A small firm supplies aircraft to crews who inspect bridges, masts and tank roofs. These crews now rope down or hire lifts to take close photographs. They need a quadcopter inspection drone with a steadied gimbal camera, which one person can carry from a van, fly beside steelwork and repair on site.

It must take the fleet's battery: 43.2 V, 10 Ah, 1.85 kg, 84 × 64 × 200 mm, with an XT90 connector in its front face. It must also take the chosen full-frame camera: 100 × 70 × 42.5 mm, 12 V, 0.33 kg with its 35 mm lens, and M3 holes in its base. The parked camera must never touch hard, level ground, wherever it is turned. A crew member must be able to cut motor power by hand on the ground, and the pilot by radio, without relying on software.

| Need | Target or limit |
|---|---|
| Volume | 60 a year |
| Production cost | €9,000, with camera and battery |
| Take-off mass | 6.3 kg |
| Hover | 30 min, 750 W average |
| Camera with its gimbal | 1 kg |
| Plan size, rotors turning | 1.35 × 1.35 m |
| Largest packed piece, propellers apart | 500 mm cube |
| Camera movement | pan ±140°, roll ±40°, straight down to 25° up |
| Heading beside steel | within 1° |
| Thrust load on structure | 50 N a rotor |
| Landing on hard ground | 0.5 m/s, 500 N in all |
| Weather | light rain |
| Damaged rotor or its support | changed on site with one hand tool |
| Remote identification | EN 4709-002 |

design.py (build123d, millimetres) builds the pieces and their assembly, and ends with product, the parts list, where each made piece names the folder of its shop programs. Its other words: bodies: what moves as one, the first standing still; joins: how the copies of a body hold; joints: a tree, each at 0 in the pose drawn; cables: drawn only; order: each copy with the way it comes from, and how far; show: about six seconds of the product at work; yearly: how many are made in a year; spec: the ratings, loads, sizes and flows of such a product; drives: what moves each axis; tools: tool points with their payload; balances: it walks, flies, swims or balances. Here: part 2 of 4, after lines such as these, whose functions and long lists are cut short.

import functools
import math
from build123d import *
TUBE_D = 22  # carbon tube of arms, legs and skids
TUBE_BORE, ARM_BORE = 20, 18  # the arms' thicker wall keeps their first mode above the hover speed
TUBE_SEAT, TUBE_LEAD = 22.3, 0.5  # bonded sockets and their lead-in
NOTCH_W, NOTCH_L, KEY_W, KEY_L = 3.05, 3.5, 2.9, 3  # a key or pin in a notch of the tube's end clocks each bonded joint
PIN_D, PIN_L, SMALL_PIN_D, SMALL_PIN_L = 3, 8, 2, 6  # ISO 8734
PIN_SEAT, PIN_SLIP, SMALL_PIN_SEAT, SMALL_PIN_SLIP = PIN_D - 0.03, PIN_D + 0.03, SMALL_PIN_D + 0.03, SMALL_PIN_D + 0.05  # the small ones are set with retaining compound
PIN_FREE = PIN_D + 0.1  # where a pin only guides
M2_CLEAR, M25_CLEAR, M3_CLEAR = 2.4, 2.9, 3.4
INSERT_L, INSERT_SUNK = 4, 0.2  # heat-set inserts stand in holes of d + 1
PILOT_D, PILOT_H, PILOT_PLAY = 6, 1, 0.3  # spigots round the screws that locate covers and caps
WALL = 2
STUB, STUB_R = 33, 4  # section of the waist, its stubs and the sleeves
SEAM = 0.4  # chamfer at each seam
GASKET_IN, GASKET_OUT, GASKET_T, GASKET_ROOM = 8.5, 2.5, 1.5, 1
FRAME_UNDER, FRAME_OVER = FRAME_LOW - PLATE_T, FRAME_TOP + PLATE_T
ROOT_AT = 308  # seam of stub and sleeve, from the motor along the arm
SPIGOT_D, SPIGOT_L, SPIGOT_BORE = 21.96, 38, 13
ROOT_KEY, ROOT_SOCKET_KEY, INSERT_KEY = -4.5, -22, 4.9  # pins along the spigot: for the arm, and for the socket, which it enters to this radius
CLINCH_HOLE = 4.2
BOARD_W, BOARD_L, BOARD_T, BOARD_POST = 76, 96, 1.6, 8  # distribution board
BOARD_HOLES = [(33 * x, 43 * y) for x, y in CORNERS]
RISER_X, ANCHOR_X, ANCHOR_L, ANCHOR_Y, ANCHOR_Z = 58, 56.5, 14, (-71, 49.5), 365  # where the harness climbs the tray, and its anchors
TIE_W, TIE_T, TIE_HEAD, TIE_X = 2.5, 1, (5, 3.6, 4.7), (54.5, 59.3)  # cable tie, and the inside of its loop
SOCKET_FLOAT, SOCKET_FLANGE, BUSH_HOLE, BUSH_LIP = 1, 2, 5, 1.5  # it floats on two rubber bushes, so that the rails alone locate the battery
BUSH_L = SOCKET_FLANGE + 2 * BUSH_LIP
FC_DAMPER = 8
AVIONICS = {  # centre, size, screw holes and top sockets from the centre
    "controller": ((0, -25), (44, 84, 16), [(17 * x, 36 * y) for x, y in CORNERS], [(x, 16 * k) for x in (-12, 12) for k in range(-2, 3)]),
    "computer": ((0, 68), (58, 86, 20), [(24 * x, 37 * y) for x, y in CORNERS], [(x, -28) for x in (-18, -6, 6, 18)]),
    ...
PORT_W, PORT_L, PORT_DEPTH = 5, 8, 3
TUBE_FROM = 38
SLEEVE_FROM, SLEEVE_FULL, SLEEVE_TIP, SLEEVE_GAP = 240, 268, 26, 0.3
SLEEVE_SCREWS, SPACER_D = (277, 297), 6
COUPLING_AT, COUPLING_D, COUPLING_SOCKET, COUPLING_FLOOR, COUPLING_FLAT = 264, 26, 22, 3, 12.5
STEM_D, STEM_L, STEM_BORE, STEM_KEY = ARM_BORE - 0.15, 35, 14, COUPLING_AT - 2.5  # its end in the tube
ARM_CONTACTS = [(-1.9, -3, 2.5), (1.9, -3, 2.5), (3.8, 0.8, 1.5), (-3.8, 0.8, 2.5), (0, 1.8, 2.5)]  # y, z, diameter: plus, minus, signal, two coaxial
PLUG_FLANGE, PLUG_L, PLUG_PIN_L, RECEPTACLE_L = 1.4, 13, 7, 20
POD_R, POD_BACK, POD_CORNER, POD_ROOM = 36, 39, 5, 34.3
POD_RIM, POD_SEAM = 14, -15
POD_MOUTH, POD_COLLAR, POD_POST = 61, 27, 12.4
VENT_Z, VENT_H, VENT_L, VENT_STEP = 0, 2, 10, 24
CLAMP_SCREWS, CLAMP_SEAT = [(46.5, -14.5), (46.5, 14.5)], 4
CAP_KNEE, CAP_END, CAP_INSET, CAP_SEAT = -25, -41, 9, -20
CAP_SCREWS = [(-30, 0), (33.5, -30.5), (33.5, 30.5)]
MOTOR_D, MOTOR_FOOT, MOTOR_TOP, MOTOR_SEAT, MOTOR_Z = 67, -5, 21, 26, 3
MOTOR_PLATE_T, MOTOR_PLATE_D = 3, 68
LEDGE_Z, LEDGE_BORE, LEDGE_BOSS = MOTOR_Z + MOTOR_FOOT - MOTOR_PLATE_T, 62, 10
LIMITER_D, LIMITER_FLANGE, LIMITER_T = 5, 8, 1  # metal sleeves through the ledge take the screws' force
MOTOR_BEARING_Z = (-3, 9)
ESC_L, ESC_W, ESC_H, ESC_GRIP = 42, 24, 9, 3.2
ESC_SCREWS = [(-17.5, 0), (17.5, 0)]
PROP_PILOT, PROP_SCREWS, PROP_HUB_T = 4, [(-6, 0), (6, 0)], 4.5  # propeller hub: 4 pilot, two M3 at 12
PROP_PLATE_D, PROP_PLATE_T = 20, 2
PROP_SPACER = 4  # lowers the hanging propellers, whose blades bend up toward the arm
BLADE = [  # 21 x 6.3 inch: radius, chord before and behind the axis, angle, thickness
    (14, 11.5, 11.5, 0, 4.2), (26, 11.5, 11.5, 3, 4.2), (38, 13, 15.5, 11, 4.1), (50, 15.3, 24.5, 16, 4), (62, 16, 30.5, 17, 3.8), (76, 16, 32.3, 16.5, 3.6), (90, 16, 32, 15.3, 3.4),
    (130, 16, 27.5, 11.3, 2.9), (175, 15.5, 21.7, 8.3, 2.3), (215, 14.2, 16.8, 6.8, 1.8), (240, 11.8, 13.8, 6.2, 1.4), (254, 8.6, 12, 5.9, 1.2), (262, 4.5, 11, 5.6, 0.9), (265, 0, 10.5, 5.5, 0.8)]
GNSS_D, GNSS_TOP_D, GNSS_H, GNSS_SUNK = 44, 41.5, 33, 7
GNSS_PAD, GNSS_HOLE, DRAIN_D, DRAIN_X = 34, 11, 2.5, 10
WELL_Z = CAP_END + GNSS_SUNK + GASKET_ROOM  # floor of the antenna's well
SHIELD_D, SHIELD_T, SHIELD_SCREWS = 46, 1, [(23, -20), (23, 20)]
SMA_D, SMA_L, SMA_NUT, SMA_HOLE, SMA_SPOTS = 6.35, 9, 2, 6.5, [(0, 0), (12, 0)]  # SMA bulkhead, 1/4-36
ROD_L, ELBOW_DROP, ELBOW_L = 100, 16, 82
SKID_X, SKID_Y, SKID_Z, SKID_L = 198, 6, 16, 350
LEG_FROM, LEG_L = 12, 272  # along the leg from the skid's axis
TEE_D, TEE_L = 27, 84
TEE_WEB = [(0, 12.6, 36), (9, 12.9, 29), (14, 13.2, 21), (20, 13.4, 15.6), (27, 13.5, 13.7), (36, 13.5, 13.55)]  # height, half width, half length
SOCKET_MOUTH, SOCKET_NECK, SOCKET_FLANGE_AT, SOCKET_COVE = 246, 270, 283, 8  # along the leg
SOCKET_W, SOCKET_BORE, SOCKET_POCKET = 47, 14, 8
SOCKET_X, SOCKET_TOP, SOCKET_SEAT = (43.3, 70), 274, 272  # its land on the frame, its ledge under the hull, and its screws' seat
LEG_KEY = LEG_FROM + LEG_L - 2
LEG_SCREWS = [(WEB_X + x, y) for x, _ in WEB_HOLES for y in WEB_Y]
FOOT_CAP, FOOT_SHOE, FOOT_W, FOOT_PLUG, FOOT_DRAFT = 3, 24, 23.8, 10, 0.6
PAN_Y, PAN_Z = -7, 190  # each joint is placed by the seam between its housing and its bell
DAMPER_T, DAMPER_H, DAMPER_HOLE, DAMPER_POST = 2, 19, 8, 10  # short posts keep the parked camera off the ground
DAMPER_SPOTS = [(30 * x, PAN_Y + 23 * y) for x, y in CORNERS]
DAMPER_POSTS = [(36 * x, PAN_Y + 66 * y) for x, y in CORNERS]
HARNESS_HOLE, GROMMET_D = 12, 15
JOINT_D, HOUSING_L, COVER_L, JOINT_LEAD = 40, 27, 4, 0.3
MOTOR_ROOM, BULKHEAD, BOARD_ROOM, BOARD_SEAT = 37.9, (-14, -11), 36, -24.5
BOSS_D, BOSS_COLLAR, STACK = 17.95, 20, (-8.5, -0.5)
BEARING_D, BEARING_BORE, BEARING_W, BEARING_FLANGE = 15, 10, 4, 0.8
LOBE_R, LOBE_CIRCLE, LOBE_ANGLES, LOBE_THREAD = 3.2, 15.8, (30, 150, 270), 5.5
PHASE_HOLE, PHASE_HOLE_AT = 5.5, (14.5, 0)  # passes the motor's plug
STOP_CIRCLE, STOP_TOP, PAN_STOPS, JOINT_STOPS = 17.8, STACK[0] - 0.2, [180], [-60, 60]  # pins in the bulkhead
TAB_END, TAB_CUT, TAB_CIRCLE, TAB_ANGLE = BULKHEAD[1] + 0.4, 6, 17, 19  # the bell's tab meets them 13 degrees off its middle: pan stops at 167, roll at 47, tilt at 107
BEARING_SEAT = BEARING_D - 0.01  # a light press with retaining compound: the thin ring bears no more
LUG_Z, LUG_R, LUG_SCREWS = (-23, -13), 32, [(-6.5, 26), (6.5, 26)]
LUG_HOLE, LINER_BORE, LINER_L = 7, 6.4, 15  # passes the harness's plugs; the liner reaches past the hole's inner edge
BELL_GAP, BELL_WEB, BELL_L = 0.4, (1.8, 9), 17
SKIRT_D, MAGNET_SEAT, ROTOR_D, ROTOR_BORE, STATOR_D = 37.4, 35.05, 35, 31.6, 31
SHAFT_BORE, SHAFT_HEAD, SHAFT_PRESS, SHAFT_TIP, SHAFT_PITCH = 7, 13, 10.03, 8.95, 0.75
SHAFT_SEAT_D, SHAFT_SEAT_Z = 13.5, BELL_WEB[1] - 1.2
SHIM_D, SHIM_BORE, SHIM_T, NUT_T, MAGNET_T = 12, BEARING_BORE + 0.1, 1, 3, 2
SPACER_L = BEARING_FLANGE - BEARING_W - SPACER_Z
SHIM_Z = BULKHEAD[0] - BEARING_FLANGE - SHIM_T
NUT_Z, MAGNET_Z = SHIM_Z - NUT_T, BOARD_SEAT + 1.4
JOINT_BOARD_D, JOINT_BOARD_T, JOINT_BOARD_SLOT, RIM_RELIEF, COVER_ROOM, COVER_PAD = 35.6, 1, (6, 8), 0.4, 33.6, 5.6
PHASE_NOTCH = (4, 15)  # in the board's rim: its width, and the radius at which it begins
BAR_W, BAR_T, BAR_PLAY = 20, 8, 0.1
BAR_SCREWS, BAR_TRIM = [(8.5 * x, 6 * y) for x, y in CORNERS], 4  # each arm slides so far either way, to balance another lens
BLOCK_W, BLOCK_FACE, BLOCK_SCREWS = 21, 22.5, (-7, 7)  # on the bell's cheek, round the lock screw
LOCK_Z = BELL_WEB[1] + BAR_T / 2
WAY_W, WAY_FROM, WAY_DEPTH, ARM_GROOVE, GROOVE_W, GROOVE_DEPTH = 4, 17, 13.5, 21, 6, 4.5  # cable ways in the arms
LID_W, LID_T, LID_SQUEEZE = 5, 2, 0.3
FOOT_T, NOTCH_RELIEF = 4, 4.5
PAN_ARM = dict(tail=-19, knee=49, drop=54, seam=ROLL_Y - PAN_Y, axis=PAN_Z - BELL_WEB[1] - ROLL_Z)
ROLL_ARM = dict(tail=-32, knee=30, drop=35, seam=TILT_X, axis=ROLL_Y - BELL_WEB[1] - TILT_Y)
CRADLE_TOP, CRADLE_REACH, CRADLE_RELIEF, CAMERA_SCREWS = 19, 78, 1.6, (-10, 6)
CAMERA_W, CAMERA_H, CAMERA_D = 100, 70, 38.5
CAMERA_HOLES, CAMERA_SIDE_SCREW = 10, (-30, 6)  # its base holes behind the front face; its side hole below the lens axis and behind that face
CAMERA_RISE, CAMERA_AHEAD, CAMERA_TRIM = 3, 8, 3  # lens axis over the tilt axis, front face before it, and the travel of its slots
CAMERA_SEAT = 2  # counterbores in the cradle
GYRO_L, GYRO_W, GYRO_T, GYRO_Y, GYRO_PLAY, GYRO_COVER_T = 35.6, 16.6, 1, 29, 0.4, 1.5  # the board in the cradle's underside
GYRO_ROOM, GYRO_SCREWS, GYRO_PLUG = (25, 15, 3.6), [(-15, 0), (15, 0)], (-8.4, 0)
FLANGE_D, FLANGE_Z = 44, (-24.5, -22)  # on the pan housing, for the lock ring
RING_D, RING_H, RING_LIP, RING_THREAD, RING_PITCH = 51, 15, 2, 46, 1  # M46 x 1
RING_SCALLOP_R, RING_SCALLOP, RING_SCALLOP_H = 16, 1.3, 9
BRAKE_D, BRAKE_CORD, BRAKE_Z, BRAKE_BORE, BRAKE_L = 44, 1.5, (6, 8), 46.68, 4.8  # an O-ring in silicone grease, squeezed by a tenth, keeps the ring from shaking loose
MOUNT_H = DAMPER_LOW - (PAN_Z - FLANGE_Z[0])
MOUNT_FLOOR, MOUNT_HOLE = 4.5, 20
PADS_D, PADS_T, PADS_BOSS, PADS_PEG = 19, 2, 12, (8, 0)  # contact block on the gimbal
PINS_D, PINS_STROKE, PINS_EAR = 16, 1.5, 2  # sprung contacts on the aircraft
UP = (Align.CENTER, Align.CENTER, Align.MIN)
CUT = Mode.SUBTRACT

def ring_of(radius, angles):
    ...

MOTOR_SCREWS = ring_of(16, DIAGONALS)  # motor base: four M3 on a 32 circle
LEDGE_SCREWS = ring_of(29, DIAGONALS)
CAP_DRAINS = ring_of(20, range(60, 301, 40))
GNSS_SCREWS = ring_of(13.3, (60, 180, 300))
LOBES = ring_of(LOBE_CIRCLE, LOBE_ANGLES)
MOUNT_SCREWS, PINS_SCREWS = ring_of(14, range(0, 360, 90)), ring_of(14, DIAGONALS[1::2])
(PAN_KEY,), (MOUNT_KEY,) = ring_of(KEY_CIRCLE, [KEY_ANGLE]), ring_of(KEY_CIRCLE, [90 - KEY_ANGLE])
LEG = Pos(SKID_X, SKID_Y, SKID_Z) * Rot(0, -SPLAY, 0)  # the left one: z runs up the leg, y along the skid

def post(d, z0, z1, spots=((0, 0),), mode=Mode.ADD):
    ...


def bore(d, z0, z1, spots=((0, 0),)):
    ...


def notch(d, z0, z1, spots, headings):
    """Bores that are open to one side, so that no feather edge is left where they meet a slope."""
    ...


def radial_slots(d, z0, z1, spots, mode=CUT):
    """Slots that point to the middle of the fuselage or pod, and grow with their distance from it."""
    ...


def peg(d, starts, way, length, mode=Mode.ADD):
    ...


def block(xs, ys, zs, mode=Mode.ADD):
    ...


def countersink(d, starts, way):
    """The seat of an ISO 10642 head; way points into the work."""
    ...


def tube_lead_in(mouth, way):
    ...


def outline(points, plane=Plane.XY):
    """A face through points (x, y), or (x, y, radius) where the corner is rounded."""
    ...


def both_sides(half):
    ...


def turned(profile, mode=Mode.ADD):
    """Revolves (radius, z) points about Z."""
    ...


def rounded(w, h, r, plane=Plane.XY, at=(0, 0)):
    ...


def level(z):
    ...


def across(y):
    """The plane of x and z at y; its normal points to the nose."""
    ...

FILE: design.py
# Arms
def make_sleeve():
    """A fairing, bonded over tube and coupling."""
    with BuildPart() as sleeve:
        full = [rounded(STUB, STUB, STUB_R, Plane.YZ.offset(x)) for x in (SLEEVE_FULL, ROOT_AT - SLEEVE_GAP)]
        belly = rounded(STUB - 1.2, STUB - 1.2, STUB_R + 2.5, Plane.YZ.offset(SLEEVE_FULL - 9))
        loft([rounded(SLEEVE_TIP, SLEEVE_TIP, SLEEVE_TIP / 2 - 0.5, Plane.YZ.offset(SLEEVE_FROM)), belly, *full], ruled=True)
        chamfer(sleeve.edges().group_by(Axis.X)[-1], SEAM)
        seat, step, end = COUPLING_D / 2 + 0.15, COUPLING_AT - 0.3, ROOT_AT - SLEEVE_GAP
        revolve(outline([(SLEEVE_FROM, 0), (SLEEVE_FROM, TUBE_SEAT / 2 + TUBE_LEAD), (SLEEVE_FROM + TUBE_LEAD, TUBE_SEAT / 2), (step - seat + TUBE_SEAT / 2, TUBE_SEAT / 2), (step, seat),
                         (end - TUBE_LEAD, seat), (end, seat + TUBE_LEAD), (end, 0)]), Axis.X, mode=CUT)
        bore(SPACER_D + 0.2, 0, STUB, [(x, 0) for x in SLEEVE_SCREWS])
    return sleeve.part


def coupling_profile():
    """Radius and place along the arm, from the stem's end to the socket's mouth."""
    stem, socket, floor, start = STEM_D / 2, COUPLING_SOCKET / 2, COUPLING_AT + COUPLING_FLOOR, COUPLING_AT - STEM_L
    outside = [(stem - 0.8, start), (stem, start + 0.8), (stem, COUPLING_AT), (COUPLING_D / 2, COUPLING_AT), (COUPLING_D / 2, ROOT_AT)]
    inside = [(socket + TUBE_LEAD, ROOT_AT), (socket, ROOT_AT - TUBE_LEAD), (socket, floor), (STEM_BORE / 2, floor), (STEM_BORE / 2, start)]
    return outside, inside


def make_arm_coupling():
    # Bonded into the tube; two screws draw it tight onto the root's spigot, whose pin clocks it
    with BuildPart() as coupling:
        revolve(outline([(x, r) for r, x in sum(coupling_profile(), [])]), Axis.X)
        block((COUPLING_AT, ROOT_AT), (-COUPLING_D, COUPLING_D), (COUPLING_FLAT, COUPLING_D), CUT)
        with BuildSketch() as slot:
            SlotCenterPoint((ROOT_AT, 0), (ROOT_AT + ROOT_KEY - 0.5, 0), SMALL_PIN_SLIP)
        extrude(slot.sketch, COUPLING_D, mode=CUT)
        bore(M3_CLEAR, 0, COUPLING_D, [(x, 0) for x in SLEEVE_SCREWS])
        bore(SMALL_PIN_SEAT, 0, COUPLING_D, [(STEM_KEY, 0)])
    return coupling.part


def pod_plan(z, inset=0):
    r, back = POD_R - inset, POD_BACK - inset
    with BuildSketch(level(z)) as sketch:
        with BuildLine():
            Polyline((0, -r), (back, -r), (back, r), (0, r))
            ThreePointArc((0, r), (-r, 0), (0, -r))
        make_face()
        fillet(sketch.vertices().group_by(Axis.X)[-1], max(POD_CORNER - inset / 3, 1))
    return sketch.sketch


def corner_posts(z0, z1):
    """Round columns at the two inner corners, where the cap is screwed on."""
    with BuildPart() as posts:
        post(POD_POST, z0, z1, CAP_SCREWS[1:])
        chamfer(posts.edges().filter_by(GeomType.CIRCLE), 0.6)
    add(posts.part)


def make_pod():
    """Motor pod with a slit socket for the tube; the rear ones hang upside down."""
    with BuildPart() as pod:
        extrude(pod_plan(POD_SEAM), POD_RIM - POD_SEAM)
        chamfer(pod.edges().group_by(Axis.Z)[0], SEAM)
        chamfer(pod.edges().group_by(Axis.Z)[-1], 0.7)
        corner_posts(POD_SEAM, POD_RIM)
        flare = [(POD_BACK - 1, 54, 26, 2), (POD_BACK + 7, 39, 26.4, 7), (POD_MOUTH - 7, 28.5, POD_COLLAR, 12), (POD_MOUTH, POD_COLLAR, POD_COLLAR, 13.2)]
        loft([rounded(w, h, r, Plane.YZ.offset(x)) for x, w, h, r in flare], ruled=True)
        bore(2 * POD_ROOM, LEDGE_Z, POD_RIM)
        bore(LEDGE_BORE, POD_SEAM, LEDGE_Z)
        post(LEDGE_BOSS, POD_SEAM, LEDGE_Z, LEDGE_SCREWS)
        post(LEDGE_BOSS - 2, POD_SEAM, LEDGE_Z, CAP_SCREWS[:1])
        block((0, POD_ROOM + 1), (-8, 8), (POD_SEAM, LEDGE_Z + 2), CUT)  # cable way
        peg(TUBE_SEAT, [(TUBE_FROM, 0, 0)], (1, 0, 0), POD_MOUTH, CUT)
        tube_lead_in((POD_MOUTH, 0, 0), (-1, 0, 0))
        block((TUBE_FROM, TUBE_FROM + KEY_L), (-TUBE_SEAT / 2 - 1, TUBE_SEAT / 2 + 1), (-KEY_W / 2, KEY_W / 2))  # keys that set the thrust upright
        peg(ARM_BORE - 1, [(0, 0, 0)], (1, 0, 0), POD_MOUTH, CUT)
        block((TUBE_FROM + KEY_L + 0.5, POD_MOUTH), (-POD_R, POD_R), (-0.4, 0.4), CUT)
        bore(M25_CLEAR, -POD_RIM, POD_RIM, CLAMP_SCREWS)
        bore(5, -POD_RIM, -CLAMP_SEAT, CLAMP_SCREWS)
        notch(5, -POD_RIM, -CLAMP_SEAT - 2, CLAMP_SCREWS, (-60, 60))
        bore(3.5, CLAMP_SEAT - INSERT_L / 2, POD_RIM, CLAMP_SCREWS)
        with Locations((0, 0, VENT_Z)), PolarLocations(POD_R, 9, 180 - 4 * VENT_STEP, 9 * VENT_STEP):
            Box(8, VENT_L, VENT_H, mode=CUT)
        with Locations((19, -POD_R + 4, VENT_Z), (19, POD_R - 4, VENT_Z)):
            Box(VENT_L, 16, VENT_H, mode=CUT)
        bore(LIMITER_D + 0.1, POD_SEAM, LEDGE_Z, LEDGE_SCREWS)
        bore(PILOT_D + PILOT_PLAY, POD_SEAM, POD_SEAM + PILOT_H, CAP_SCREWS[:1])  # the round pocket locates the cap and the two slots clock it
        radial_slots(PILOT_D + PILOT_PLAY, POD_SEAM, POD_SEAM + PILOT_H, CAP_SCREWS[1:])
        bore(3.5, POD_SEAM, POD_SEAM + 6, CAP_SCREWS)
    return pod.part


def pod_cap(floor):
    """The faceted cap, hollow down to floor."""
    lean = CAP_INSET / (CAP_KNEE - CAP_END)
    with BuildPart() as room:
        loft([pod_plan(POD_SEAM + 1, WALL), pod_plan(CAP_KNEE + 0.5, WALL), pod_plan(floor, WALL * 1.15 + lean * (CAP_KNEE - floor))], ruled=True)
        bore(8.6, CAP_END, POD_SEAM + 1, CAP_SCREWS)
    with BuildPart() as cap:
        loft([pod_plan(POD_SEAM), pod_plan(CAP_KNEE), pod_plan(CAP_END, CAP_INSET)], ruled=True)
        chamfer(cap.edges().group_by(Axis.Z)[-1], SEAM)
        corner_posts(CAP_KNEE, POD_SEAM)
        add(room.part, mode=CUT)
        post(PILOT_D, POD_SEAM, POD_SEAM + PILOT_H, CAP_SCREWS)
        for d, z0, z1 in ((M25_CLEAR, CAP_SEAT, POD_SEAM + PILOT_H), (5, CAP_END, CAP_SEAT)):  # shank and head; slotted at the corners like the pod's pockets
            bore(d, z0, z1, CAP_SCREWS[:1])
            radial_slots(d, z0, z1, CAP_SCREWS[1:])
        notch(5, CAP_END, CAP_KNEE - 2, CAP_SCREWS[:1], [180])
        notch(6.5, CAP_END, CAP_KNEE, CAP_SCREWS[1:], (-45, 45))
    return cap.part


def make_front_cap():
    with BuildPart() as cap:
        add(pod_cap(CAP_END + WALL))
        bore(SMA_HOLE, CAP_END, CAP_KNEE, SMA_SPOTS)
        bore(5, CAP_END, CAP_END + WALL, CAP_DRAINS)  # rain drains here, and air comes in past the speed controller
    return cap.part


def make_rear_cap():
    """The antenna stands on a pad in a well, which drains to both sides."""
    with BuildPart() as cap:
        add(pod_cap(WELL_Z + WALL))
        bore(GNSS_D + 2, CAP_END, WELL_Z)
        peg(DRAIN_D, [(DRAIN_X, -POD_R, WELL_Z - 1)], (0, 1, 0), POD_R - GNSS_D / 2 + 3, CUT)
        peg(DRAIN_D, [(DRAIN_X, POD_R, WELL_Z - 1)], (0, -1, 0), POD_R - GNSS_D / 2 + 3, CUT)
        post(GNSS_PAD, WELL_Z - GASKET_ROOM, WELL_Z)
        bore(GNSS_HOLE, CAP_END, CAP_KNEE)
        bore(M25_CLEAR, CAP_END, CAP_KNEE, GNSS_SCREWS + SHIELD_SCREWS)
    return cap.part


def make_antenna_gasket():
    # Foam ring round the pad
    with BuildPart() as gasket:
        post(GNSS_D - 2, 0, GASKET_T)
        bore(GNSS_PAD + 0.4, 0, GASKET_T)
    return gasket.part


def make_antenna_shield():
    # Ground plate between the satellite antenna and the speed controller
    with BuildPart() as shield:
        with BuildSketch() as sketch:
            Circle(SHIELD_D / 2)
            for x, y in SHIELD_SCREWS:
                SlotCenterPoint((x / 2, y / 2), (x, y), 11)
        extrude(sketch.sketch, SHIELD_T)
        bore(GNSS_HOLE, 0, SHIELD_T)
        bore(M25_CLEAR, 0, SHIELD_T, GNSS_SCREWS)
        bore(CLINCH_HOLE, 0, SHIELD_T, SHIELD_SCREWS)
    return shield.part


def make_motor_plate():
    # Carries the motor and cools its controller
    with BuildPart() as plate:
        with BuildSketch():
            Circle(MOTOR_PLATE_D / 2)
            with Locations((MOTOR_PLATE_D / 2, 0)):
                RectangleRounded(22, 18, 3, mode=CUT)  # cable way
            with Locations((-26, 0)):
                SlotOverall(24, 8, rotation=90, mode=CUT)
            with Locations((0, -23), (0, 23)):
                SlotOverall(26, 12, mode=CUT)
            Circle(7, mode=CUT)
        extrude(amount=MOTOR_PLATE_T)
        bore(M3_CLEAR, 0, MOTOR_PLATE_T, MOTOR_SCREWS)
        countersink(3, [(x, y, 0) for x, y in MOTOR_SCREWS], (0, 0, 1))
        bore(3, 0, MOTOR_PLATE_T, LEDGE_SCREWS)
        bore(2.5, 0, MOTOR_PLATE_T, ESC_SCREWS)
    return plate.part


def propeller_disc(thickness):
    with BuildPart() as plate:
        post(PROP_PLATE_D, 0, thickness)
        chamfer(plate.edges().group_by(Axis.Z)[-1], 0.5)
        bore(PROP_PILOT + 0.1, 0, thickness)
        bore(3.2, 0, thickness, PROP_SCREWS)
    return plate.part


def make_propeller_plate():
    return propeller_disc(PROP_PLATE_T)


def make_propeller_spacer():
    return propeller_disc(PROP_SPACER)


# Landing gear
def make_leg_socket():
    """The leg along z. Its land is screwed straight to the frame; collar, block and coves are milled."""
    r, w, top = TEE_D / 2, SOCKET_W / 2, LEG_FROM + LEG_L + TEE_D
    with BuildSketch(Plane.YZ) as front:
        add(outline(both_sides([(w, SOCKET_NECK), (w, top)])))
        with Locations(*[(s * (r + 2 * SOCKET_COVE), SOCKET_FLANGE_AT - 2 * SOCKET_COVE) for s in (-1, 1)]):
            RectangleRounded(4 * SOCKET_COVE, 4 * SOCKET_COVE, SOCKET_COVE, mode=CUT)
    with BuildPart() as upright:  # what is cut square to the frame
        block((0, SKID_X), (SKID_Y - SOCKET_W, SKID_Y + SOCKET_W), (FRAME_UNDER, FRAME_OVER + TEE_D))
        block((SOCKET_X[1], SKID_X), (SKID_Y - SOCKET_W, SKID_Y + SOCKET_W), (SOCKET_TOP, FRAME_UNDER))
        post(M3_CLEAR, SOCKET_SEAT, FRAME_UNDER, LEG_SCREWS)
        with BuildSketch(level(SOCKET_SEAT)) as pockets:
            for x, y in LEG_SCREWS:
                SlotCenterPoint((x, 2 * y - SKID_Y), (x, y), SOCKET_POCKET)
        extrude(pockets.sketch, -40)
    with BuildPart() as socket:
        extrude(front.sketch, r, both=True)
        post(TEE_D, SOCKET_MOUTH, SOCKET_NECK)
        add(LEG.inverse() * upright.part, mode=CUT)
        bore(TUBE_SEAT, SOCKET_MOUTH, LEG_FROM + LEG_L)
        tube_lead_in((0, 0, SOCKET_MOUTH), (0, 0, 1))
        bore(SOCKET_BORE, SOCKET_MOUTH, top)
        peg(PIN_SEAT, [(0, 0, LEG_KEY)], (-1, 0, 0), TEE_D, CUT)
    return socket.part


def make_tee():
    """The leg along z, the skid along y."""
    with BuildPart() as tee:
        for z, half_w, half_l in TEE_WEB:
            with BuildSketch(level(z)):
                Ellipse(half_l, half_w, rotation=90)
        loft()
        peg(TEE_D, [(0, -TEE_L / 2, 0)], (0, 1, 0), TEE_L)
        peg(TUBE_SEAT, [(0, -TEE_L / 2, 0)], (0, 1, 0), TEE_L, CUT)
        chamfer(tee.edges().filter_by(lambda e: abs(abs(e.center().Y) - TEE_L / 2) < 1e-3), TUBE_LEAD)
        bore(TUBE_SEAT, LEG_FROM, TEE_L)
        tube_lead_in((0, 0, TEE_WEB[-1][0]), (0, 0, -1))
        block((-TUBE_SEAT / 2 - 0.5, TUBE_SEAT / 2 + 0.5), (-KEY_W / 2, KEY_W / 2), (LEG_FROM, LEG_FROM + KEY_L))  # keys for the leg
        bore(TUBE_BORE - 3, 0, TEE_L)
        bore(SMALL_PIN_D + 0.1, -TEE_D, 0)  # a pin places and clocks the skid
    return tee.part


def make_foot():
    """Rubber: it plugs the skid's end at y = 0, with a shoe under it that grips the ground and cushions a landing."""
    section = outline(both_sides([(FOOT_W / 2, -SKID_Z, 7), (FOOT_W / 2, -4)]), across(0))
    with BuildPart() as foot:
        extrude(section, FOOT_CAP)
        extrude(section, -FOOT_SHOE, taper=FOOT_DRAFT)
        side = [(-FOOT_CAP, 0), (-FOOT_CAP, 3 - SKID_Z), (0, -SKID_Z), (FOOT_SHOE - 7, -SKID_Z, 5), (FOOT_SHOE, -9, 5), (FOOT_SHOE, 0)]
        extrude(outline(side, Plane.YZ), FOOT_W, both=True, mode=Mode.INTERSECT)
        slope, plug = math.tan(math.radians(FOOT_DRAFT)), TUBE_BORE / 2 - 0.05
        revolve(outline([(0, 0), (TUBE_D / 2 + 0.05, 0), (TUBE_D / 2 + 0.05 + slope * FOOT_SHOE, FOOT_SHOE), (0, FOOT_SHOE)]), Axis.Y, mode=CUT)
        tip = plug - slope * FOOT_PLUG
        revolve(outline([(0, 0), (plug - 2.2, 0), (plug - 2, FOOT_PLUG), (tip - 0.6, FOOT_PLUG), (tip, FOOT_PLUG - 0.6), (plug, 0),
                         (TUBE_D / 2 + 0.4, 0), (TUBE_D / 2 + 0.4, 0.8 - FOOT_CAP), (TUBE_D / 2 - 0.4, -FOOT_CAP), (0, -FOOT_CAP)]), Axis.Y)
        block((-KEY_W / 2, KEY_W / 2), (0, KEY_L), (-TUBE_D / 2 - 1, 1 - plug))  # key
    return foot.part

# Gimbal
def make_upper_damper_plate():
    x, y = DAMPER_POSTS[2][0], DAMPER_POSTS[2][1] - PAN_Y
    quarter = [(x + 6, y + 7, 6), (x - 8, y + 7, 5), (18, 33, 6)]
    half = [*[(u, PAN_Y - v, r) for u, v, r in reversed(quarter)], *[(u, PAN_Y + v, r) for u, v, r in quarter]]
    with BuildPart() as plate:
        extrude(outline(both_sides(half)), DAMPER_T)
        extrude(rounded(36, 44, 6, at=(0, PAN_Y)), DAMPER_T, mode=CUT)
        bore(DAMPER_HOLE, 0, DAMPER_T, DAMPER_SPOTS)
        bore(M3_CLEAR, 0, DAMPER_T, DAMPER_POSTS)
    return plate.part


def make_lower_damper_plate():
    with BuildPart() as plate:
        extrude(rounded(78, 64, 4, at=(0, PAN_Y)), DAMPER_T)
        bore(DAMPER_HOLE, 0, DAMPER_T, DAMPER_SPOTS)
        bore(PINS_D + 0.2, 0, DAMPER_T, [(0, PAN_Y)])
        bore(M3_CLEAR, 0, DAMPER_T, [(x, PAN_Y + y) for x, y in MOUNT_SCREWS + PINS_SCREWS])
        bore(PIN_D + 1, 0, DAMPER_T, [(MOUNT_KEY[0], PAN_Y + MOUNT_KEY[1])])
    return plate.part


def mount_profile():
    r, seat, root, hole, (low, high) = RING_THREAD / 2, JOINT_D / 2 + 0.05, BRAKE_D / 2, MOUNT_HOLE / 2, BRAKE_Z
    outside = [(r - 0.8, 0), (r, 0.8), (r, low), (root, low), (root, high), (r, high), (r, MOUNT_H)]
    inside = [(hole, MOUNT_H), (hole, MOUNT_H - MOUNT_FLOOR), (seat, MOUNT_H - MOUNT_FLOOR), (seat, 0.5), (seat + 0.5, 0)]
    return outside, inside


def make_gimbal_mount():
    # Threaded socket that the pan housing is locked into
    with BuildPart() as mount:
        turned(sum(mount_profile(), []))
        bore(3, 1, MOUNT_H, MOUNT_SCREWS + PINS_SCREWS)
        bore(PIN_FREE, 1, MOUNT_H, [MOUNT_KEY])
        countersink(2, [(*MOUNT_KEY, MOUNT_H - MOUNT_FLOOR)], (0, 0, 1))
    return mount.part


def ring_profile():
    r, lip, thread, plain = RING_D / 2, JOINT_D / 2 + 0.2, RING_THREAD / 2, BRAKE_BORE / 2
    outside = [(r - 1.5, 0), (r, 1.5), (r, RING_H - 0.4), (r - 0.4, RING_H)]
    inside = [(plain + 0.5, RING_H), (plain, RING_H - 0.8), (plain, RING_H - BRAKE_L), (thread, RING_H - BRAKE_L), (thread, RING_LIP + 3),
              (thread + 0.2, RING_LIP + 3), (thread + 0.2, RING_LIP), (lip, RING_LIP), (lip, 0)]
    return outside, inside


RING_SCALLOPS = ring_of(RING_D / 2 + RING_SCALLOP_R - RING_SCALLOP, range(0, 360, 60))


def make_lock_ring():
    with BuildPart() as ring:
        turned(sum(ring_profile(), []))
        bore(2 * RING_SCALLOP_R, 0, RING_SCALLOP_H, RING_SCALLOPS)
    return ring.part


def lobed_room(d, lobes):
    """A round room in plan, with a lobe at each screw or pin."""
    with BuildSketch() as room:
        Circle(d / 2)
        with Locations(*lobes):
            Circle(LOBE_R, mode=CUT)
        fillet(room.vertices().filter_by(lambda v: min(math.dist((v.X, v.Y), p) for p in lobes) < LOBE_R + 0.01 and math.hypot(v.X, v.Y) > d / 2 - 0.01), 2.2)
    return room.sketch


def board_room():
    return lobed_room(BOARD_ROOM - 1, LOBES)


def lug_plan():
    with BuildSketch() as sketch:
        Circle(JOINT_D / 2)
        Rectangle(BAR_W, LUG_R, align=(Align.CENTER, Align.MIN))
        fillet(sketch.vertices().filter_by(lambda v: abs(abs(v.X) - BAR_W / 2) < 0.01 and v.Y < LUG_R - 1), 6.5)
    return sketch.sketch


def joint_housing(stops):
    # Motor room in front, bearing boss in the middle, board room behind
    with BuildPart() as housing:
        post(JOINT_D, -HOUSING_L, 0)
        bore(MOTOR_ROOM, BULKHEAD[1], 0)
        post(BOSS_COLLAR, BULKHEAD[1], STACK[0])
        post(BOSS_D, BULKHEAD[1], 0)
        bore(BOARD_ROOM, -HOUSING_L, BOARD_SEAT)
        extrude(Pos(0, 0, BOARD_SEAT) * board_room(), BULKHEAD[0] - BOARD_SEAT, dir=(0, 0, 1), mode=CUT)
        bore(BEARING_SEAT, BULKHEAD[0], 0)
        ends = housing.edges().filter_by(GeomType.CIRCLE).group_by(Axis.Z)
        chamfer([*ends[0], *ends[-1], *housing.edges().filter_by(GeomType.CIRCLE).filter_by(lambda e: abs(e.radius - BEARING_SEAT / 2) < 1e-3).group_by(Axis.Z)[0]], JOINT_LEAD)
        bore(SMALL_PIN_SEAT, STOP_TOP - SMALL_PIN_L, BULKHEAD[1], ring_of(STOP_CIRCLE, stops))
        bore(SMALL_PIN_D - 0.2, STOP_TOP - SMALL_PIN_L - 1, BULKHEAD[1], ring_of(STOP_CIRCLE, stops))
        bore(PHASE_HOLE, *BULKHEAD, [PHASE_HOLE_AT])
        bore(2, BOARD_SEAT, BOARD_SEAT + LOBE_THREAD, LOBES)
        bore(1.6, BOARD_SEAT, BOARD_SEAT + LOBE_THREAD + 2, LOBES)
    return housing.part


def make_pan_housing():
    with BuildPart() as flange:
        post(FLANGE_D, *FLANGE_Z)
        bore(JOINT_D - 1, *FLANGE_Z)
    with BuildPart() as housing:
        add(joint_housing(PAN_STOPS))
        add(flange.part)
    return housing.part


def make_joint_housing():
    """Roll and tilt: a lug takes the foot of the arm before, and its cable."""
    with BuildPart() as lug:
        extrude(Pos(0, 0, LUG_Z[0]) * lug_plan(), LUG_Z[1] - LUG_Z[0], dir=(0, 0, 1))
        bore(JOINT_D - 1, *LUG_Z)
    with BuildPart() as housing:
        add(joint_housing(JOINT_STOPS))
        add(lug.part)
        bore(2.5, *LUG_Z, LUG_SCREWS)
        peg(LUG_HOLE, [(0, LUG_R, sum(LUG_Z) / 2)], (0, -1, 0), LUG_R - BOARD_ROOM / 2 + 2, CUT)
    return housing.part


def cover_profile():
    r, spigot, rim, end = JOINT_D / 2, BOARD_ROOM / 2 - 0.05, BOARD_SEAT - JOINT_BOARD_T, -HOUSING_L - COVER_L
    outside = [(spigot - 0.3, rim), (spigot, rim - 0.3), (spigot, -HOUSING_L - 0.2), (r, -HOUSING_L - 0.2), (r, end + 1), (r - 1, end)]
    inside = [(0, end), (0, end + 1), (12, end + 1), (12, rim)]
    return outside, inside


def joint_cover(lobes):
    """Three pads clamp the joint's board; between them it stands off the copper."""
    end, rim = -HOUSING_L - COVER_L, BOARD_SEAT - JOINT_BOARD_T
    with BuildPart() as cover:
        turned(sum(cover_profile(), []))
        extrude(Pos(0, 0, rim) * lobed_room(COVER_ROOM, lobes), rim - end - 1, dir=(0, 0, -1), mode=CUT)
        with BuildSketch(level(rim)):
            Circle(JOINT_D / 2)
            with Locations(*LOBES):
                Circle(COVER_PAD / 2, mode=CUT)
        extrude(amount=-RIM_RELIEF, mode=CUT)
        bore(M2_CLEAR, end, 0, LOBES)
        countersink(2, [(x, y, end) for x, y in LOBES], (0, 0, 1))
    return cover.part


def make_joint_cover():
    return joint_cover(LOBES)


def make_pan_cover():
    # With seats for the contact block and the key
    with BuildPart() as cover:
        add(joint_cover([*LOBES, PAN_KEY]))
        for d, spot in ((PADS_BOSS, (0, 0)), (2, PADS_PEG), (PIN_SEAT, PAN_KEY)):
            bore(d, -HOUSING_L - COVER_L, 0, [spot])
    return cover.part


def bell_profile():
    r, skirt, seat = JOINT_D / 2, SKIRT_D / 2, MAGNET_SEAT / 2
    outside = [(skirt, TAB_END), (skirt, BELL_GAP), (r, BELL_GAP), (r, BELL_L - 0.6), (r - 0.6, BELL_L)]
    inside = [(BEARING_BORE / 2, BELL_L), (BEARING_BORE / 2, BELL_WEB[0]), (seat - 1, BELL_WEB[0]), (seat - 1, 0), (seat, 0), (seat, STACK[0] + 0.3), (seat + 0.15, STACK[0]), (seat + 0.15, TAB_END)]
    return outside, inside


def make_joint_bell():
    """Holds the magnet ring; its skirt is the gap seal and ends in the stop tab, and the next arm slides in its channel."""
    with BuildPart() as bell:
        turned(sum(bell_profile(), []))
        with BuildSketch(level(TAB_END)) as beside_tab:
            with BuildLine() as path:
                CenterArc((0, 0), TAB_CIRCLE, TAB_ANGLE, 360 - 2 * TAB_ANGLE)
            SlotArc(path.line.edge(), TAB_CUT)
        extrude(beside_tab.sketch, STACK[0] - TAB_END, dir=(0, 0, 1), mode=CUT)
        half = (BAR_W + BAR_PLAY) / 2
        block((-JOINT_D, JOINT_D), (-half, half), (BELL_WEB[1], BELL_L), CUT)
        bore(SHAFT_SEAT_D, SHAFT_SEAT_Z, BELL_L)
        bore(2.5, BELL_WEB[0], BELL_L, BAR_SCREWS)
        peg(3, [(0, 0, LOCK_Z)], (0, 1, 0), JOINT_D, CUT)
        peg(2.5, [(x, 0, LOCK_Z) for x in BLOCK_SCREWS], (0, 1, 0), JOINT_D, CUT)
    return bell.part


def make_lock_block():
    """Lies on a bell's cheek, and guards the lock screw."""
    with BuildPart() as guard:
        extrude(outline(both_sides([(BLOCK_W / 2, BAR_W / 2), (BLOCK_W / 2, BLOCK_FACE, 1)])), BAR_T)
        bore(JOINT_D, 0, BAR_T)
        peg(M3_CLEAR, [(0, 0, BAR_T / 2)], (0, 1, 0), BLOCK_FACE, CUT)
        peg(M25_CLEAR, [(x, 0, BAR_T / 2) for x in BLOCK_SCREWS], (0, 1, 0), BLOCK_FACE, CUT)
    return guard.part


def shaft_profile():
    r, head, shoulder = BEARING_BORE / 2, SHAFT_SEAT_Z, MAGNET_Z + MAGNET_T
    return [(SHAFT_TIP / 2 - 0.2, MAGNET_Z), (SHAFT_TIP / 2, MAGNET_Z + 0.2), (SHAFT_TIP / 2, shoulder), (r - 0.2, shoulder), (r, shoulder + 0.3), (r, BELL_WEB[0]),
            (SHAFT_PRESS / 2, BELL_WEB[0] + 0.5), (SHAFT_PRESS / 2, head), (SHAFT_HEAD / 2, head), (SHAFT_HEAD / 2, head + 1)]


SHAFT_RELIEF = (SHIM_Z + 0.2, SHIM_Z + 1.5, 8.9)  # from, to, diameter
SHAFT_FLARES = (0.4, 1)  # of the bore at its tip and its head, where the harness turns


def make_joint_shaft():
    # Hollow for the harness and its plugs
    outside, r, (tip, head) = shaft_profile(), SHAFT_BORE / 2, SHAFT_FLARES
    top = outside[-1][1]
    with BuildPart() as shaft:
        turned([*outside, (r + head, top), (r, top - head), (r, MAGNET_Z + tip), (r + tip, MAGNET_Z)])
        low, high, d = SHAFT_RELIEF
        turned([(d / 2, low), (BEARING_BORE, low), (BEARING_BORE, high), (d / 2, high)], CUT)
    return shaft.part


def make_bearing_spacer():
    # Between the inner rings, ground until the pair has no play: the nut's force passes through it and spares the balls
    with BuildPart() as spacer:
        post(SHIM_D, 0, SPACER_L)
        bore(SHIM_BORE, 0, SPACER_L)
    return spacer.part


def make_joint_board():
    # Encoder, controller and bridge of one gimbal joint
    with BuildPart() as board:
        with BuildSketch():
            Circle(JOINT_BOARD_D / 2)
            with Locations((0, JOINT_BOARD_SLOT[1] / 2)):
                SlotCenterToCenter(JOINT_BOARD_SLOT[1], JOINT_BOARD_SLOT[0], rotation=90, mode=CUT)  # the harness turns into the shaft here
            with PolarLocations(LOBE_CIRCLE + 2, 3, LOBE_ANGLES[0]):
                SlotCenterToCenter(4, M2_CLEAR, mode=CUT)
            with Locations((PHASE_NOTCH[1] + PHASE_NOTCH[0], 0)):
                RectangleRounded(2 * PHASE_NOTCH[0], PHASE_NOTCH[0], 1, mode=CUT)
        extrude(amount=JOINT_BOARD_T)
    return board.part


def gyro_plate(thickness, hole):
    with BuildPart() as plate:
        extrude(rounded(GYRO_L, GYRO_W, 2.2), thickness)
        bore(hole, 0, thickness, GYRO_SCREWS)
    return plate.part


def make_gyro_board():
    # Gyroscopes and accelerometers on the camera's cradle, on which the three joints close their loops
    return gyro_plate(GYRO_T, 2.2)


def make_gyro_cover():
    # Clamps the board to its seat
    with BuildPart() as cover:
        add(gyro_plate(GYRO_COVER_T, M2_CLEAR))
        countersink(2, [(x, y, 0) for x, y in GYRO_SCREWS], (0, 0, 1))
    return cover.part


def make_power_board():
    # Current sensor, four switched outputs and three converters
    with BuildPart() as board:
        extrude(rounded(BOARD_W, BOARD_L, 4), BOARD_T)
        bore(3.2, 0, BOARD_T, BOARD_HOLES)
    return board.part


def arm_outline(tail, knee, drop, seam, axis):
    """A gimbal arm from its side: x along the bell's channel from the joint's axis, y away from the bell."""
    back, lug, foot = seam - LUG_Z[0], seam - LUG_Z[1], seam - LUG_Z[1] - FOOT_T
    notch, toe = axis - LUG_R - 0.2, axis - JOINT_D / 2 - 0.5
    return outline([(tail, 0), (knee, 0, 5), (back, drop, 4), (back, notch), (lug, notch), (lug, toe), (foot, toe), (foot, drop + 1, 6), (knee - 5, BAR_T, 6), (tail, BAR_T)])


def arm_relief(tail, knee, drop, seam, axis):
    return (seam - LUG_Z[1] + 1.5, axis - LUG_R + 1.3)


def arm_way(tail, knee, drop, seam, axis):
    """The middle of the cable way through a gimbal arm."""
    lug = seam - sum(LUG_Z) / 2
    return [(WAY_FROM, BAR_T / 2), (knee - 2.5, BAR_T / 2), (lug - 1.5, drop - 2), (lug, drop + 2), (lug, axis - LUG_R + 3)]


def way_strip(points, width, z):
    with BuildSketch(level(z)) as strip:
        for a, b in zip(points, points[1:]):
            SlotCenterPoint(((a[0] + b[0]) / 2, (a[1] + b[1]) / 2), b, width)
    return strip.sketch


def lid_plan(arm, width, z):
    """It begins clear of the bell's cheek."""
    _, *way, (x, y) = arm_way(**arm)
    way = [(ARM_GROOVE, BAR_T / 2), *way]
    return way_strip([*way, (x, y - 6.5)], width, z) if y - 6.5 > way[-1][1] + 1 else way_strip(way[:-1], width, z)


def bar_seat(groove_to):
    """Where an arm lies in a bell: four slots for its screws, and a groove that takes the harness from the shaft."""
    with BuildSketch(Plane.XZ) as slots, Locations(*BAR_SCREWS):
        SlotCenterToCenter(2 * BAR_TRIM, M25_CLEAR)
    extrude(slots.sketch, BAR_T, dir=(0, 1, 0), mode=CUT)
    start = math.copysign(BAR_TRIM, -groove_to)
    with BuildSketch(Plane.XZ) as groove:
        SlotCenterPoint(((start + groove_to) / 2, 0), (groove_to, 0), GROOVE_W)
    extrude(groove.sketch, GROOVE_DEPTH, dir=(0, 1, 0), mode=CUT)


def gimbal_arm(arm):
    foot = arm["seam"] - LUG_Z[1] - FOOT_T
    with BuildPart() as part:
        extrude(arm_outline(**arm), BAR_W / 2, both=True)
        extrude(way_strip(arm_way(**arm), WAY_W, BAR_W / 2), WAY_DEPTH, dir=(0, 0, -1), mode=CUT)
        extrude(lid_plan(arm, LID_W, BAR_W / 2), LID_T, dir=(0, 0, -1), mode=CUT)
        bore(NOTCH_RELIEF, -BAR_W, BAR_W, [arm_relief(**arm)])  # clears the lug's edge
        bar_seat(ARM_GROOVE)
        peg(M25_CLEAR, [(foot, arm["axis"] - y, z) for z, y in LUG_SCREWS], (1, 0, 0), FOOT_T, CUT)
    return part.part


def make_pan_arm():
    return gimbal_arm(PAN_ARM)


def make_roll_arm():
    return gimbal_arm(ROLL_ARM)


def arm_lid(arm):
    with BuildPart() as lid:
        extrude(lid_plan(arm, LID_W + LID_SQUEEZE, 0), LID_T)
    return lid.part


def make_pan_arm_lid():
    # A rubber strip, pressed into the cable way so that it comes out again
    return arm_lid(PAN_ARM)


def make_roll_arm_lid():
    # A rubber strip, pressed into the cable way so that it comes out again
    return arm_lid(ROLL_ARM)


CRADLE_SHELF = CAMERA_RISE - CAMERA_H / 2
CRADLE_LOW, GYRO_SEAT = CRADLE_SHELF - BAR_T, CRADLE_SHELF - BAR_T + GYRO_COVER_T + GYRO_T
CRADLE_GROOVE = -JOINT_D / 2 - 1
CRADLE_SCREWS = [(BAR_T + CAMERA_W / 2 - x, CAMERA_AHEAD - CAMERA_HOLES) for x in CAMERA_SCREWS]
CRADLE_SIDE_SCREW = (CAMERA_RISE + CAMERA_SIDE_SCREW[0], CAMERA_AHEAD - CAMERA_SIDE_SCREW[1])
GYRO_NOTCH = (GYRO_Y + GYRO_PLUG[0], 6)  # where its lead leaves to the rear, and how wide


def cradle_outline():
    """Its inner face stands back from the heads of its screws."""
    thin, end = BAR_T - CRADLE_RELIEF, CRADLE_REACH + BAR_T
    return outline([(CRADLE_TOP, 0), (CRADLE_TOP, thin), (-CRADLE_TOP, thin, 4), (-CRADLE_TOP - 2 * CRADLE_RELIEF, BAR_T), (CRADLE_SHELF, BAR_T, 3.3), (CRADLE_SHELF, end), (CRADLE_LOW, end, 2), (CRADLE_LOW, 0)])


def make_cradle():
    """An angle under the camera, which slides fore and aft in its slots; x points up."""
    under = Plane.YZ.offset(CRADLE_LOW)
    with BuildPart() as cradle:
        extrude(cradle_outline(), BAR_W / 2, both=True)
        bar_seat(CRADLE_GROOVE)
        block((CRADLE_GROOVE - GROOVE_W / 2, CRADLE_GROOVE + GROOVE_W / 2), (0, GROOVE_DEPTH), (-BAR_W, 0), CUT)  # the harness leaves to the rear
        for plane, spots, d, depth in ((under, CRADLE_SCREWS, M3_CLEAR, BAR_T), (under, CRADLE_SCREWS, 6.2, CAMERA_SEAT), (Plane.XZ.offset(-BAR_T), [CRADLE_SIDE_SCREW], M3_CLEAR, BAR_T)):
            with BuildSketch(plane) as slots, Locations(*spots):
                SlotCenterToCenter(2 * CAMERA_TRIM, d, rotation=90)
            extrude(slots.sketch, depth, mode=CUT)
        extrude(rounded(GYRO_L + GYRO_PLAY, GYRO_W + GYRO_PLAY, 2.3, under, (GYRO_Y, 0)), GYRO_SEAT - CRADLE_LOW, mode=CUT)
        extrude(rounded(*GYRO_ROOM[:2], 2.3, under, (GYRO_Y, 0)), GYRO_SEAT - CRADLE_LOW + GYRO_ROOM[2], mode=CUT)
        block((CRADLE_LOW, GYRO_SEAT + GYRO_ROOM[2]), (GYRO_NOTCH[0] - GYRO_NOTCH[1] / 2, GYRO_NOTCH[0] + GYRO_NOTCH[1] / 2), (-BAR_W, 0), CUT)
        peg(2, [(CRADLE_LOW, GYRO_Y + x, y) for x, y in GYRO_SCREWS], (1, 0, 0), BAR_T, CUT)
    return cradle.part


# Bought parts
HEADS = {"ISO4762": {2.5: (4.5, 2.5, 2), 3: (5.5, 3, 2.5)}, "ISO7380": {2.5: (4.7, 1.4, 1.5), 3: (5.7, 1.65, 2)},
         "ISO10642": {2: (4.48, 1.24, 1.3), 2.5: (5.6, 1.55, 1.5), 3: (6.72, 1.86, 2)}}  # head, its height, key


def hexagon(flats, z0, z1, mode=Mode.ADD):
    with BuildSketch(level(min(z0, z1))) as sketch:
        RegularPolygon(flats / 2, 6, major_radius=False)
    extrude(sketch.sketch, abs(z1 - z0), mode=mode)


@functools.cache
def make_screw(name):
    kind, size = name.split(" M")
    d, length = map(float, size.split("x"))
    head, k, key = HEADS[kind][d]
    r, c = d / 2, 0.12 * d
    top = {"ISO4762": [(r, 0), (head / 2, 0), (head / 2, 0.9 * k), (0.45 * head, k), (0, k)],
           "ISO7380": [(r, 0), (head / 2, 0), (head / 2, 0.15 * k), (0.45 * head, 0.42 * k), (0.35 * head, 0.76 * k), (0.21 * head, k), (0, k)],
           "ISO10642": [(r, -k), (head / 2, 0), (0, 0)]}[kind]
    with BuildPart() as screw:
        turned([(0, -length), (r - c, -length), (r, c - length), *top])
        hexagon(key, top[-1][1] - 0.55 * k, top[-1][1], CUT)
    return screw.part


@functools.cache
def make_ring(outside, inside, z0, z1):
    """Tubes, spacers, shims and inserts."""
    with BuildPart() as ring:
        post(outside, z0, z1)
        bore(inside, z0, z1)
    return ring.part


def make_insert(d):
    return make_ring(d + 1, d, -INSERT_L, 0)


def make_shaft_nut():
    with BuildPart() as nut:
        turned([(BEARING_BORE / 2, 0), (6.5, 0), (7.5, 0.6), (7.5, NUT_T - 0.6), (6.5, NUT_T), (BEARING_BORE / 2, NUT_T)])
        hexagon(13, 0, NUT_T, Mode.INTERSECT)
    return nut.part


def make_clinch_nut(d=3):
    with BuildPart() as nut:
        turned([(d / 2, -0.9), (CLINCH_HOLE / 2, -0.9), (CLINCH_HOLE / 2, 0), (3.15, 0), (3.15, 1.5), (d / 2, 1.5)])
    return nut.part


def make_clinch_standoff():
    with BuildPart() as standoff:
        post(CLINCH_HOLE, 0, BOARD_POST)
        bore(3, 0, BOARD_POST)
    return standoff.part


@functools.cache
def make_pin(d, length):
    with BuildPart() as pin:
        turned([(0, 0), (0.45 * d, 0), (d / 2, 0.5), (d / 2, length, 0.08 * d), (0, length)])
    return pin.part


def make_flanged_sleeve(outside, inside, length, flange, thickness):
    """Limiters and eyelets: the flange lies above z = 0."""
    with BuildPart() as sleeve:
        turned([(inside / 2, -length), (outside / 2, -length), (outside / 2, 0), (flange / 2, 0), (flange / 2, thickness), (inside / 2, thickness)])
    return sleeve.part


def make_socket_bush():
    with BuildPart() as bush:
        post(BUSH_HOLE + 2.5, 0, BUSH_L)
        fillet(bush.edges().filter_by(GeomType.CIRCLE), 0.5)
        add(make_ring(2 * BUSH_HOLE, BUSH_HOLE, BUSH_LIP, BUSH_L - BUSH_LIP), mode=CUT)
        bore(3.5, 0, BUSH_L)
    return bush.part


def make_set_screw():
    with BuildPart() as screw:
        turned([(0, -8), (1, -8), (1.5, -7.5), (1.5, 0), (0, 0)])
        hexagon(1.5, -2, 0, CUT)
    return screw.part


def make_thumb_screw(head, disc, high, length, grooves):
    with BuildPart() as screw:
        post(head, high - disc, high)
        chamfer(screw.edges().filter_by(GeomType.CIRCLE), 0.3)
        with Locations((0, 0, high - disc / 2)), PolarLocations(head / 2, grooves):
            Box(0.6, 0.6, disc, rotation=(0, 0, 45), mode=CUT)
        post(6, 0, high - disc)
        turned([(0, -length), (1.2, -length), (1.5, 0.3 - length), (1.5, 0), (0, 0)])
    return screw.part


def make_grommet():
    """For a panel between z = 0 and 2."""
    r, hole = GROMMET_D / 2, HARNESS_HOLE / 2
    with BuildPart() as grommet:
        turned([(4, -2, 0.4), (r, -2, 0.8), (r, 0, 0.8), (hole, 0), (hole, 2), (r, 2, 0.8), (r, 4, 0.8), (4, 4, 0.4)])
    return grommet.part


def make_cable_tie():
    """Drawn round an anchor and the cables beside it, with the tail cut off."""
    w = TIE_X[1] - TIE_X[0]
    with BuildPart() as tie:
        extrude(rounded(w + 2 * TIE_T, ANCHOR_L + 2 * TIE_T, TIE_T), TIE_W / 2, both=True)
        with Locations((0.6, -(ANCHOR_L + TIE_HEAD[1]) / 2)):
            Box(*TIE_HEAD)
        Box(w, ANCHOR_L, 2 * TIE_W, mode=CUT)
    return tie.part


def make_o_ring():
    with BuildPart() as ring:
        Torus((BRAKE_D + BRAKE_CORD) / 2, BRAKE_CORD / 2)
    return ring.part


def make_arm_tube():
    """The tubes are bought cut to length and notched."""
    with BuildPart() as tube:
        peg(TUBE_D, [(TUBE_FROM, 0, 0)], (1, 0, 0), COUPLING_AT - TUBE_FROM)
        peg(ARM_BORE, [(TUBE_FROM, 0, 0)], (1, 0, 0), COUPLING_AT - TUBE_FROM, CUT)
        block((TUBE_FROM, TUBE_FROM + NOTCH_L), (-TUBE_D, TUBE_D), (-NOTCH_W / 2, NOTCH_W / 2), CUT)
        block((STEM_KEY - 1.5, COUPLING_AT), (-SMALL_PIN_SLIP / 2, SMALL_PIN_SLIP / 2), (0, TUBE_D), CUT)
    return tube.part


def make_leg_tube():
    with BuildPart() as tube:
        add(make_ring(TUBE_D, TUBE_BORE, 0, LEG_L))
        for heights in ((0, NOTCH_L), (LEG_L - NOTCH_L - 0.5, LEG_L)):
            block((-TUBE_D, TUBE_D), (-NOTCH_W / 2, NOTCH_W / 2), heights, CUT)
    return tube.part


def make_skid_tube():
    with BuildPart() as tube:
        add(make_ring(TUBE_D, TUBE_BORE, -SKID_L / 2, SKID_L / 2), rotation=(90, 0, 0))
        for s in (-1, 1):
            block((-NOTCH_W / 2, NOTCH_W / 2), (s * SKID_L / 2, s * (SKID_L / 2 - NOTCH_L)), (-TUBE_D, 0), CUT)
        peg(SMALL_PIN_SLIP, [(0, 0, 0)], Plane(LEG).z_dir * -1, TUBE_D, CUT)
    return tube.part


def connector_insert(d, length, key):
    """Its flange's seat is x = 0; a keyway runs out at its far end."""
    peg(16, [(0, 0, 0)], (-math.copysign(1, length), 0, 0), PLUG_FLANGE)
    peg(d - 0.1, [(0, 0, 0)], (length, 0, 0), abs(length))
    block((key, length), (-SMALL_PIN_SLIP / 2, SMALL_PIN_SLIP / 2), (INSERT_KEY - 0.2, d), CUT)


def make_arm_plug():
    with BuildPart() as plug:
        connector_insert(STEM_BORE, -PLUG_L, -3)
        for y, z, d in ARM_CONTACTS:
            peg(d, [(0, y, z)], (1, 0, 0), PLUG_FLANGE + PLUG_PIN_L)
        chamfer(plug.edges().group_by(Axis.X)[-1], 0.4)
    return plug.part


def make_arm_socket():
    with BuildPart() as socket:
        connector_insert(SPIGOT_BORE, RECEPTACLE_L, SPIGOT_L + ROOT_SOCKET_KEY - 2)
        block((0, RECEPTACLE_L), (-SPIGOT_BORE, SPIGOT_BORE), (SPIGOT_BORE / 2 - 0.8, SPIGOT_BORE), CUT)
        for y, z, d in ARM_CONTACTS:
            peg(d + 0.05, [(-PLUG_FLANGE, y, z)], (1, 0, 0), PLUG_PIN_L + 1, CUT)
    return socket.part


def make_motor_base():
    with BuildPart() as base:
        post(44, MOTOR_FOOT, 0)
        bore(12, MOTOR_FOOT, 0, ring_of(23, range(0, 360, 90)))
        post(20, 0, MOTOR_BEARING_Z[1] + 5)
        bore(13, MOTOR_FOOT, MOTOR_TOP)
        bore(15, MOTOR_FOOT, MOTOR_BEARING_Z[0] + 5)
        bore(15, MOTOR_BEARING_Z[1], MOTOR_TOP)
        bore(3, MOTOR_FOOT, 0, MOTOR_SCREWS)
    return base.part


def toothed_stator(bore_d, outside, z0, z1, slots, coil):
    """A laminated stack with a coil on each tooth."""
    r = outside / 2
    with BuildPart() as stator:
        post(outside, z0, z1)
        turned([(0.7 * r, z0 - coil), (0.95 * r, z0 - coil), (0.95 * r, z1 + coil), (0.7 * r, z1 + coil)])
        with Locations((0, 0, (z0 + z1) / 2)), PolarLocations(r, slots):
            Box(0.68 * r, 0.05 * r, z1 - z0 + 2 * coil, mode=CUT)
        bore(bore_d, z0, z1)
    return stator.part


def magnet_ring(outside, iron, inside, z0, z1, poles):
    with BuildPart() as ring:
        post(outside, z0, z1)
        bore(inside, z0, z1)
        with Locations((0, 0, (z0 + z1) / 2)), PolarLocations(inside / 2, poles):
            Box(iron - inside, 0.025 * inside, z1 - z0, mode=CUT)
    return ring.part


def make_motor_windings():
    return toothed_stator(20, 60, 4, 11, 24, 2.5)


def make_motor_bell():
    return magnet_ring(MOTOR_D - 0.6, 64, 60.6, 1, 15.5, 28)


def make_motor_cap():
    """The bright, finned end of the bell, with the shaft and the propeller's seat."""
    r, low = MOTOR_D / 2, 15.5
    fins = [p for k in range(2) for z in [low + 1.1 + 2.2 * k] for p in ((r, z), (r - 2, z), (r - 2, z + 1.1), (r, z + 1.1))]
    with BuildPart() as cap:
        turned([(0, MOTOR_FOOT + 0.4), (4, MOTOR_FOOT + 0.4), (4, MOTOR_BEARING_Z[0]), (3, MOTOR_BEARING_Z[0]), (3, MOTOR_BEARING_Z[1] + 5), (4.2, MOTOR_BEARING_Z[1] + 5),
                (4.2, low), (10, low), (12, MOTOR_TOP - 1.5), (r - 4, MOTOR_TOP - 2), (r - 4, low), (r, low), *fins, (r, MOTOR_TOP - 0.4), (r - 3, MOTOR_TOP),
                (10, MOTOR_TOP + 0.8), (9, MOTOR_SEAT), (PROP_PILOT / 2, MOTOR_SEAT), (PROP_PILOT / 2, MOTOR_SEAT + 6.5), (0, MOTOR_SEAT + 6.5)])
        bore(3, MOTOR_SEAT - 6.5, MOTOR_SEAT, PROP_SCREWS)
    return cap.part


def make_propeller(hand):
    """hand: 1 turns anticlockwise from above, -1 clockwise. The hub's underside is z = 0."""
    with BuildPart() as blade:
        for radius, before, behind, angle, thick in BLADE:
            c, s, chord = math.cos(math.radians(angle)), math.sin(math.radians(angle)), before + behind
            camber = 0 if radius < 35 else 0.03 * chord
            foil = [(u, camber * 4 * u * (1 - u) + side * thick * t / 2) for u, t, side in
                    ((1, 0.12, 1), (0.7, 0.68, 1), (0.35, 1, 1), (0.08, 0.68, 1), (0, 0, 0), (0.08, 0.68, -1), (0.35, 1, -1), (0.7, 0.68, -1), (1, 0.12, -1))]
            points = [(hand * ((before - u * chord) * c - v * s), PROP_HUB_T / 2 + (before - u * chord) * s + v * c) for u, v in foil]
            with BuildSketch(Plane.YZ.offset(radius)):
                with BuildLine():
                    Spline(*points)
                    Line(points[-1], points[0])
                make_face()
        loft()
    with BuildPart() as propeller:
        extrude(outline([(-27, -9, 3), (0, -14, 30), (27, -9, 3), (27, 9, 3), (0, 14, 30), (-27, 9, 3)]), PROP_HUB_T)
        with PolarLocations(0, 2):
            add(blade.part)
        bore(PROP_PILOT + 0.05, 0, PROP_HUB_T)
        bore(3.1, 0, PROP_HUB_T, PROP_SCREWS)
    return propeller.part


def make_speed_controller():
    with BuildPart() as esc:
        extrude(rounded(ESC_L, ESC_W, 3), -ESC_H)
        bore(M25_CLEAR, -ESC_H, 0, ESC_SCREWS)
        bore(5.2, -ESC_H, -ESC_GRIP, ESC_SCREWS)
    return esc.part


def make_satellite_antenna():
    with BuildPart() as antenna:
        turned([(0, -7), (4, -7), (4, 0), (GNSS_D / 2, 0), (GNSS_TOP_D / 2, GNSS_H, 2.5), (0, GNSS_H)])
        bore(2.5, 0, 5, GNSS_SCREWS)
    return antenna.part


def make_antenna_jack():
    """Its flange lies inside the cap at z = 0."""
    with BuildPart() as jack:
        hexagon(8, 0, 2)
        post(4, 2, 6)
        post(SMA_D, -SMA_L, 0)
    return jack.part


def make_jack_nut():
    with BuildPart() as nut:
        hexagon(8, -SMA_NUT, 0)
        bore(SMA_D, -SMA_NUT, 0)
    return nut.part

def make_rod_antenna():
    with BuildPart() as rod:
        turned([(0, 0), (4.75, 0), (4.75, -17), (4.4, -17.5), (3.8, -ROD_L, 3.2), (0, -ROD_L)])
        bore(SMA_D, -6, 0)
    return rod.part


def make_elbow_antenna():
    with BuildPart() as rod:
        turned([(0, 0), (4.75, 0), (4.75, -ELBOW_DROP - 5, 2), (0, -ELBOW_DROP - 5)])
        revolve(outline([(0, 0), (0, 4.4), (ELBOW_L, 3.8, 3.2), (ELBOW_L, 0)], level(-ELBOW_DROP)), Axis((0, 0, -ELBOW_DROP), (1, 0, 0)))
        bore(SMA_D, -6, 0)
    return rod.part


def make_unit(name):
    """A cased unit of the avionics, tapped from below."""
    _, (w, length, h), holes, ports = AVIONICS[name]
    with BuildPart() as unit:
        extrude(rounded(w, length, 3), h)
        chamfer(unit.edges().group_by(Axis.Z)[-1], 1)
        with Locations(*[(x, y, h - PORT_DEPTH) for x, y in ports]):
            Box(PORT_W, PORT_L, PORT_DEPTH, align=UP, mode=CUT)
        if name == "computer":
            with Locations((0, 0, h)), GridLocations(5, 1, 10, 1):
                Box(2.5, 30, 12, mode=CUT)
        bore(3 if name == "controller" else 2.5, 0, 6, holes)
    return unit.part


def make_controller_damper():
    with BuildPart() as damper:
        post(8, 0, FC_DAMPER)
        post(3, FC_DAMPER, FC_DAMPER + 5)
        bore(3, 0, 4)
    return damper.part
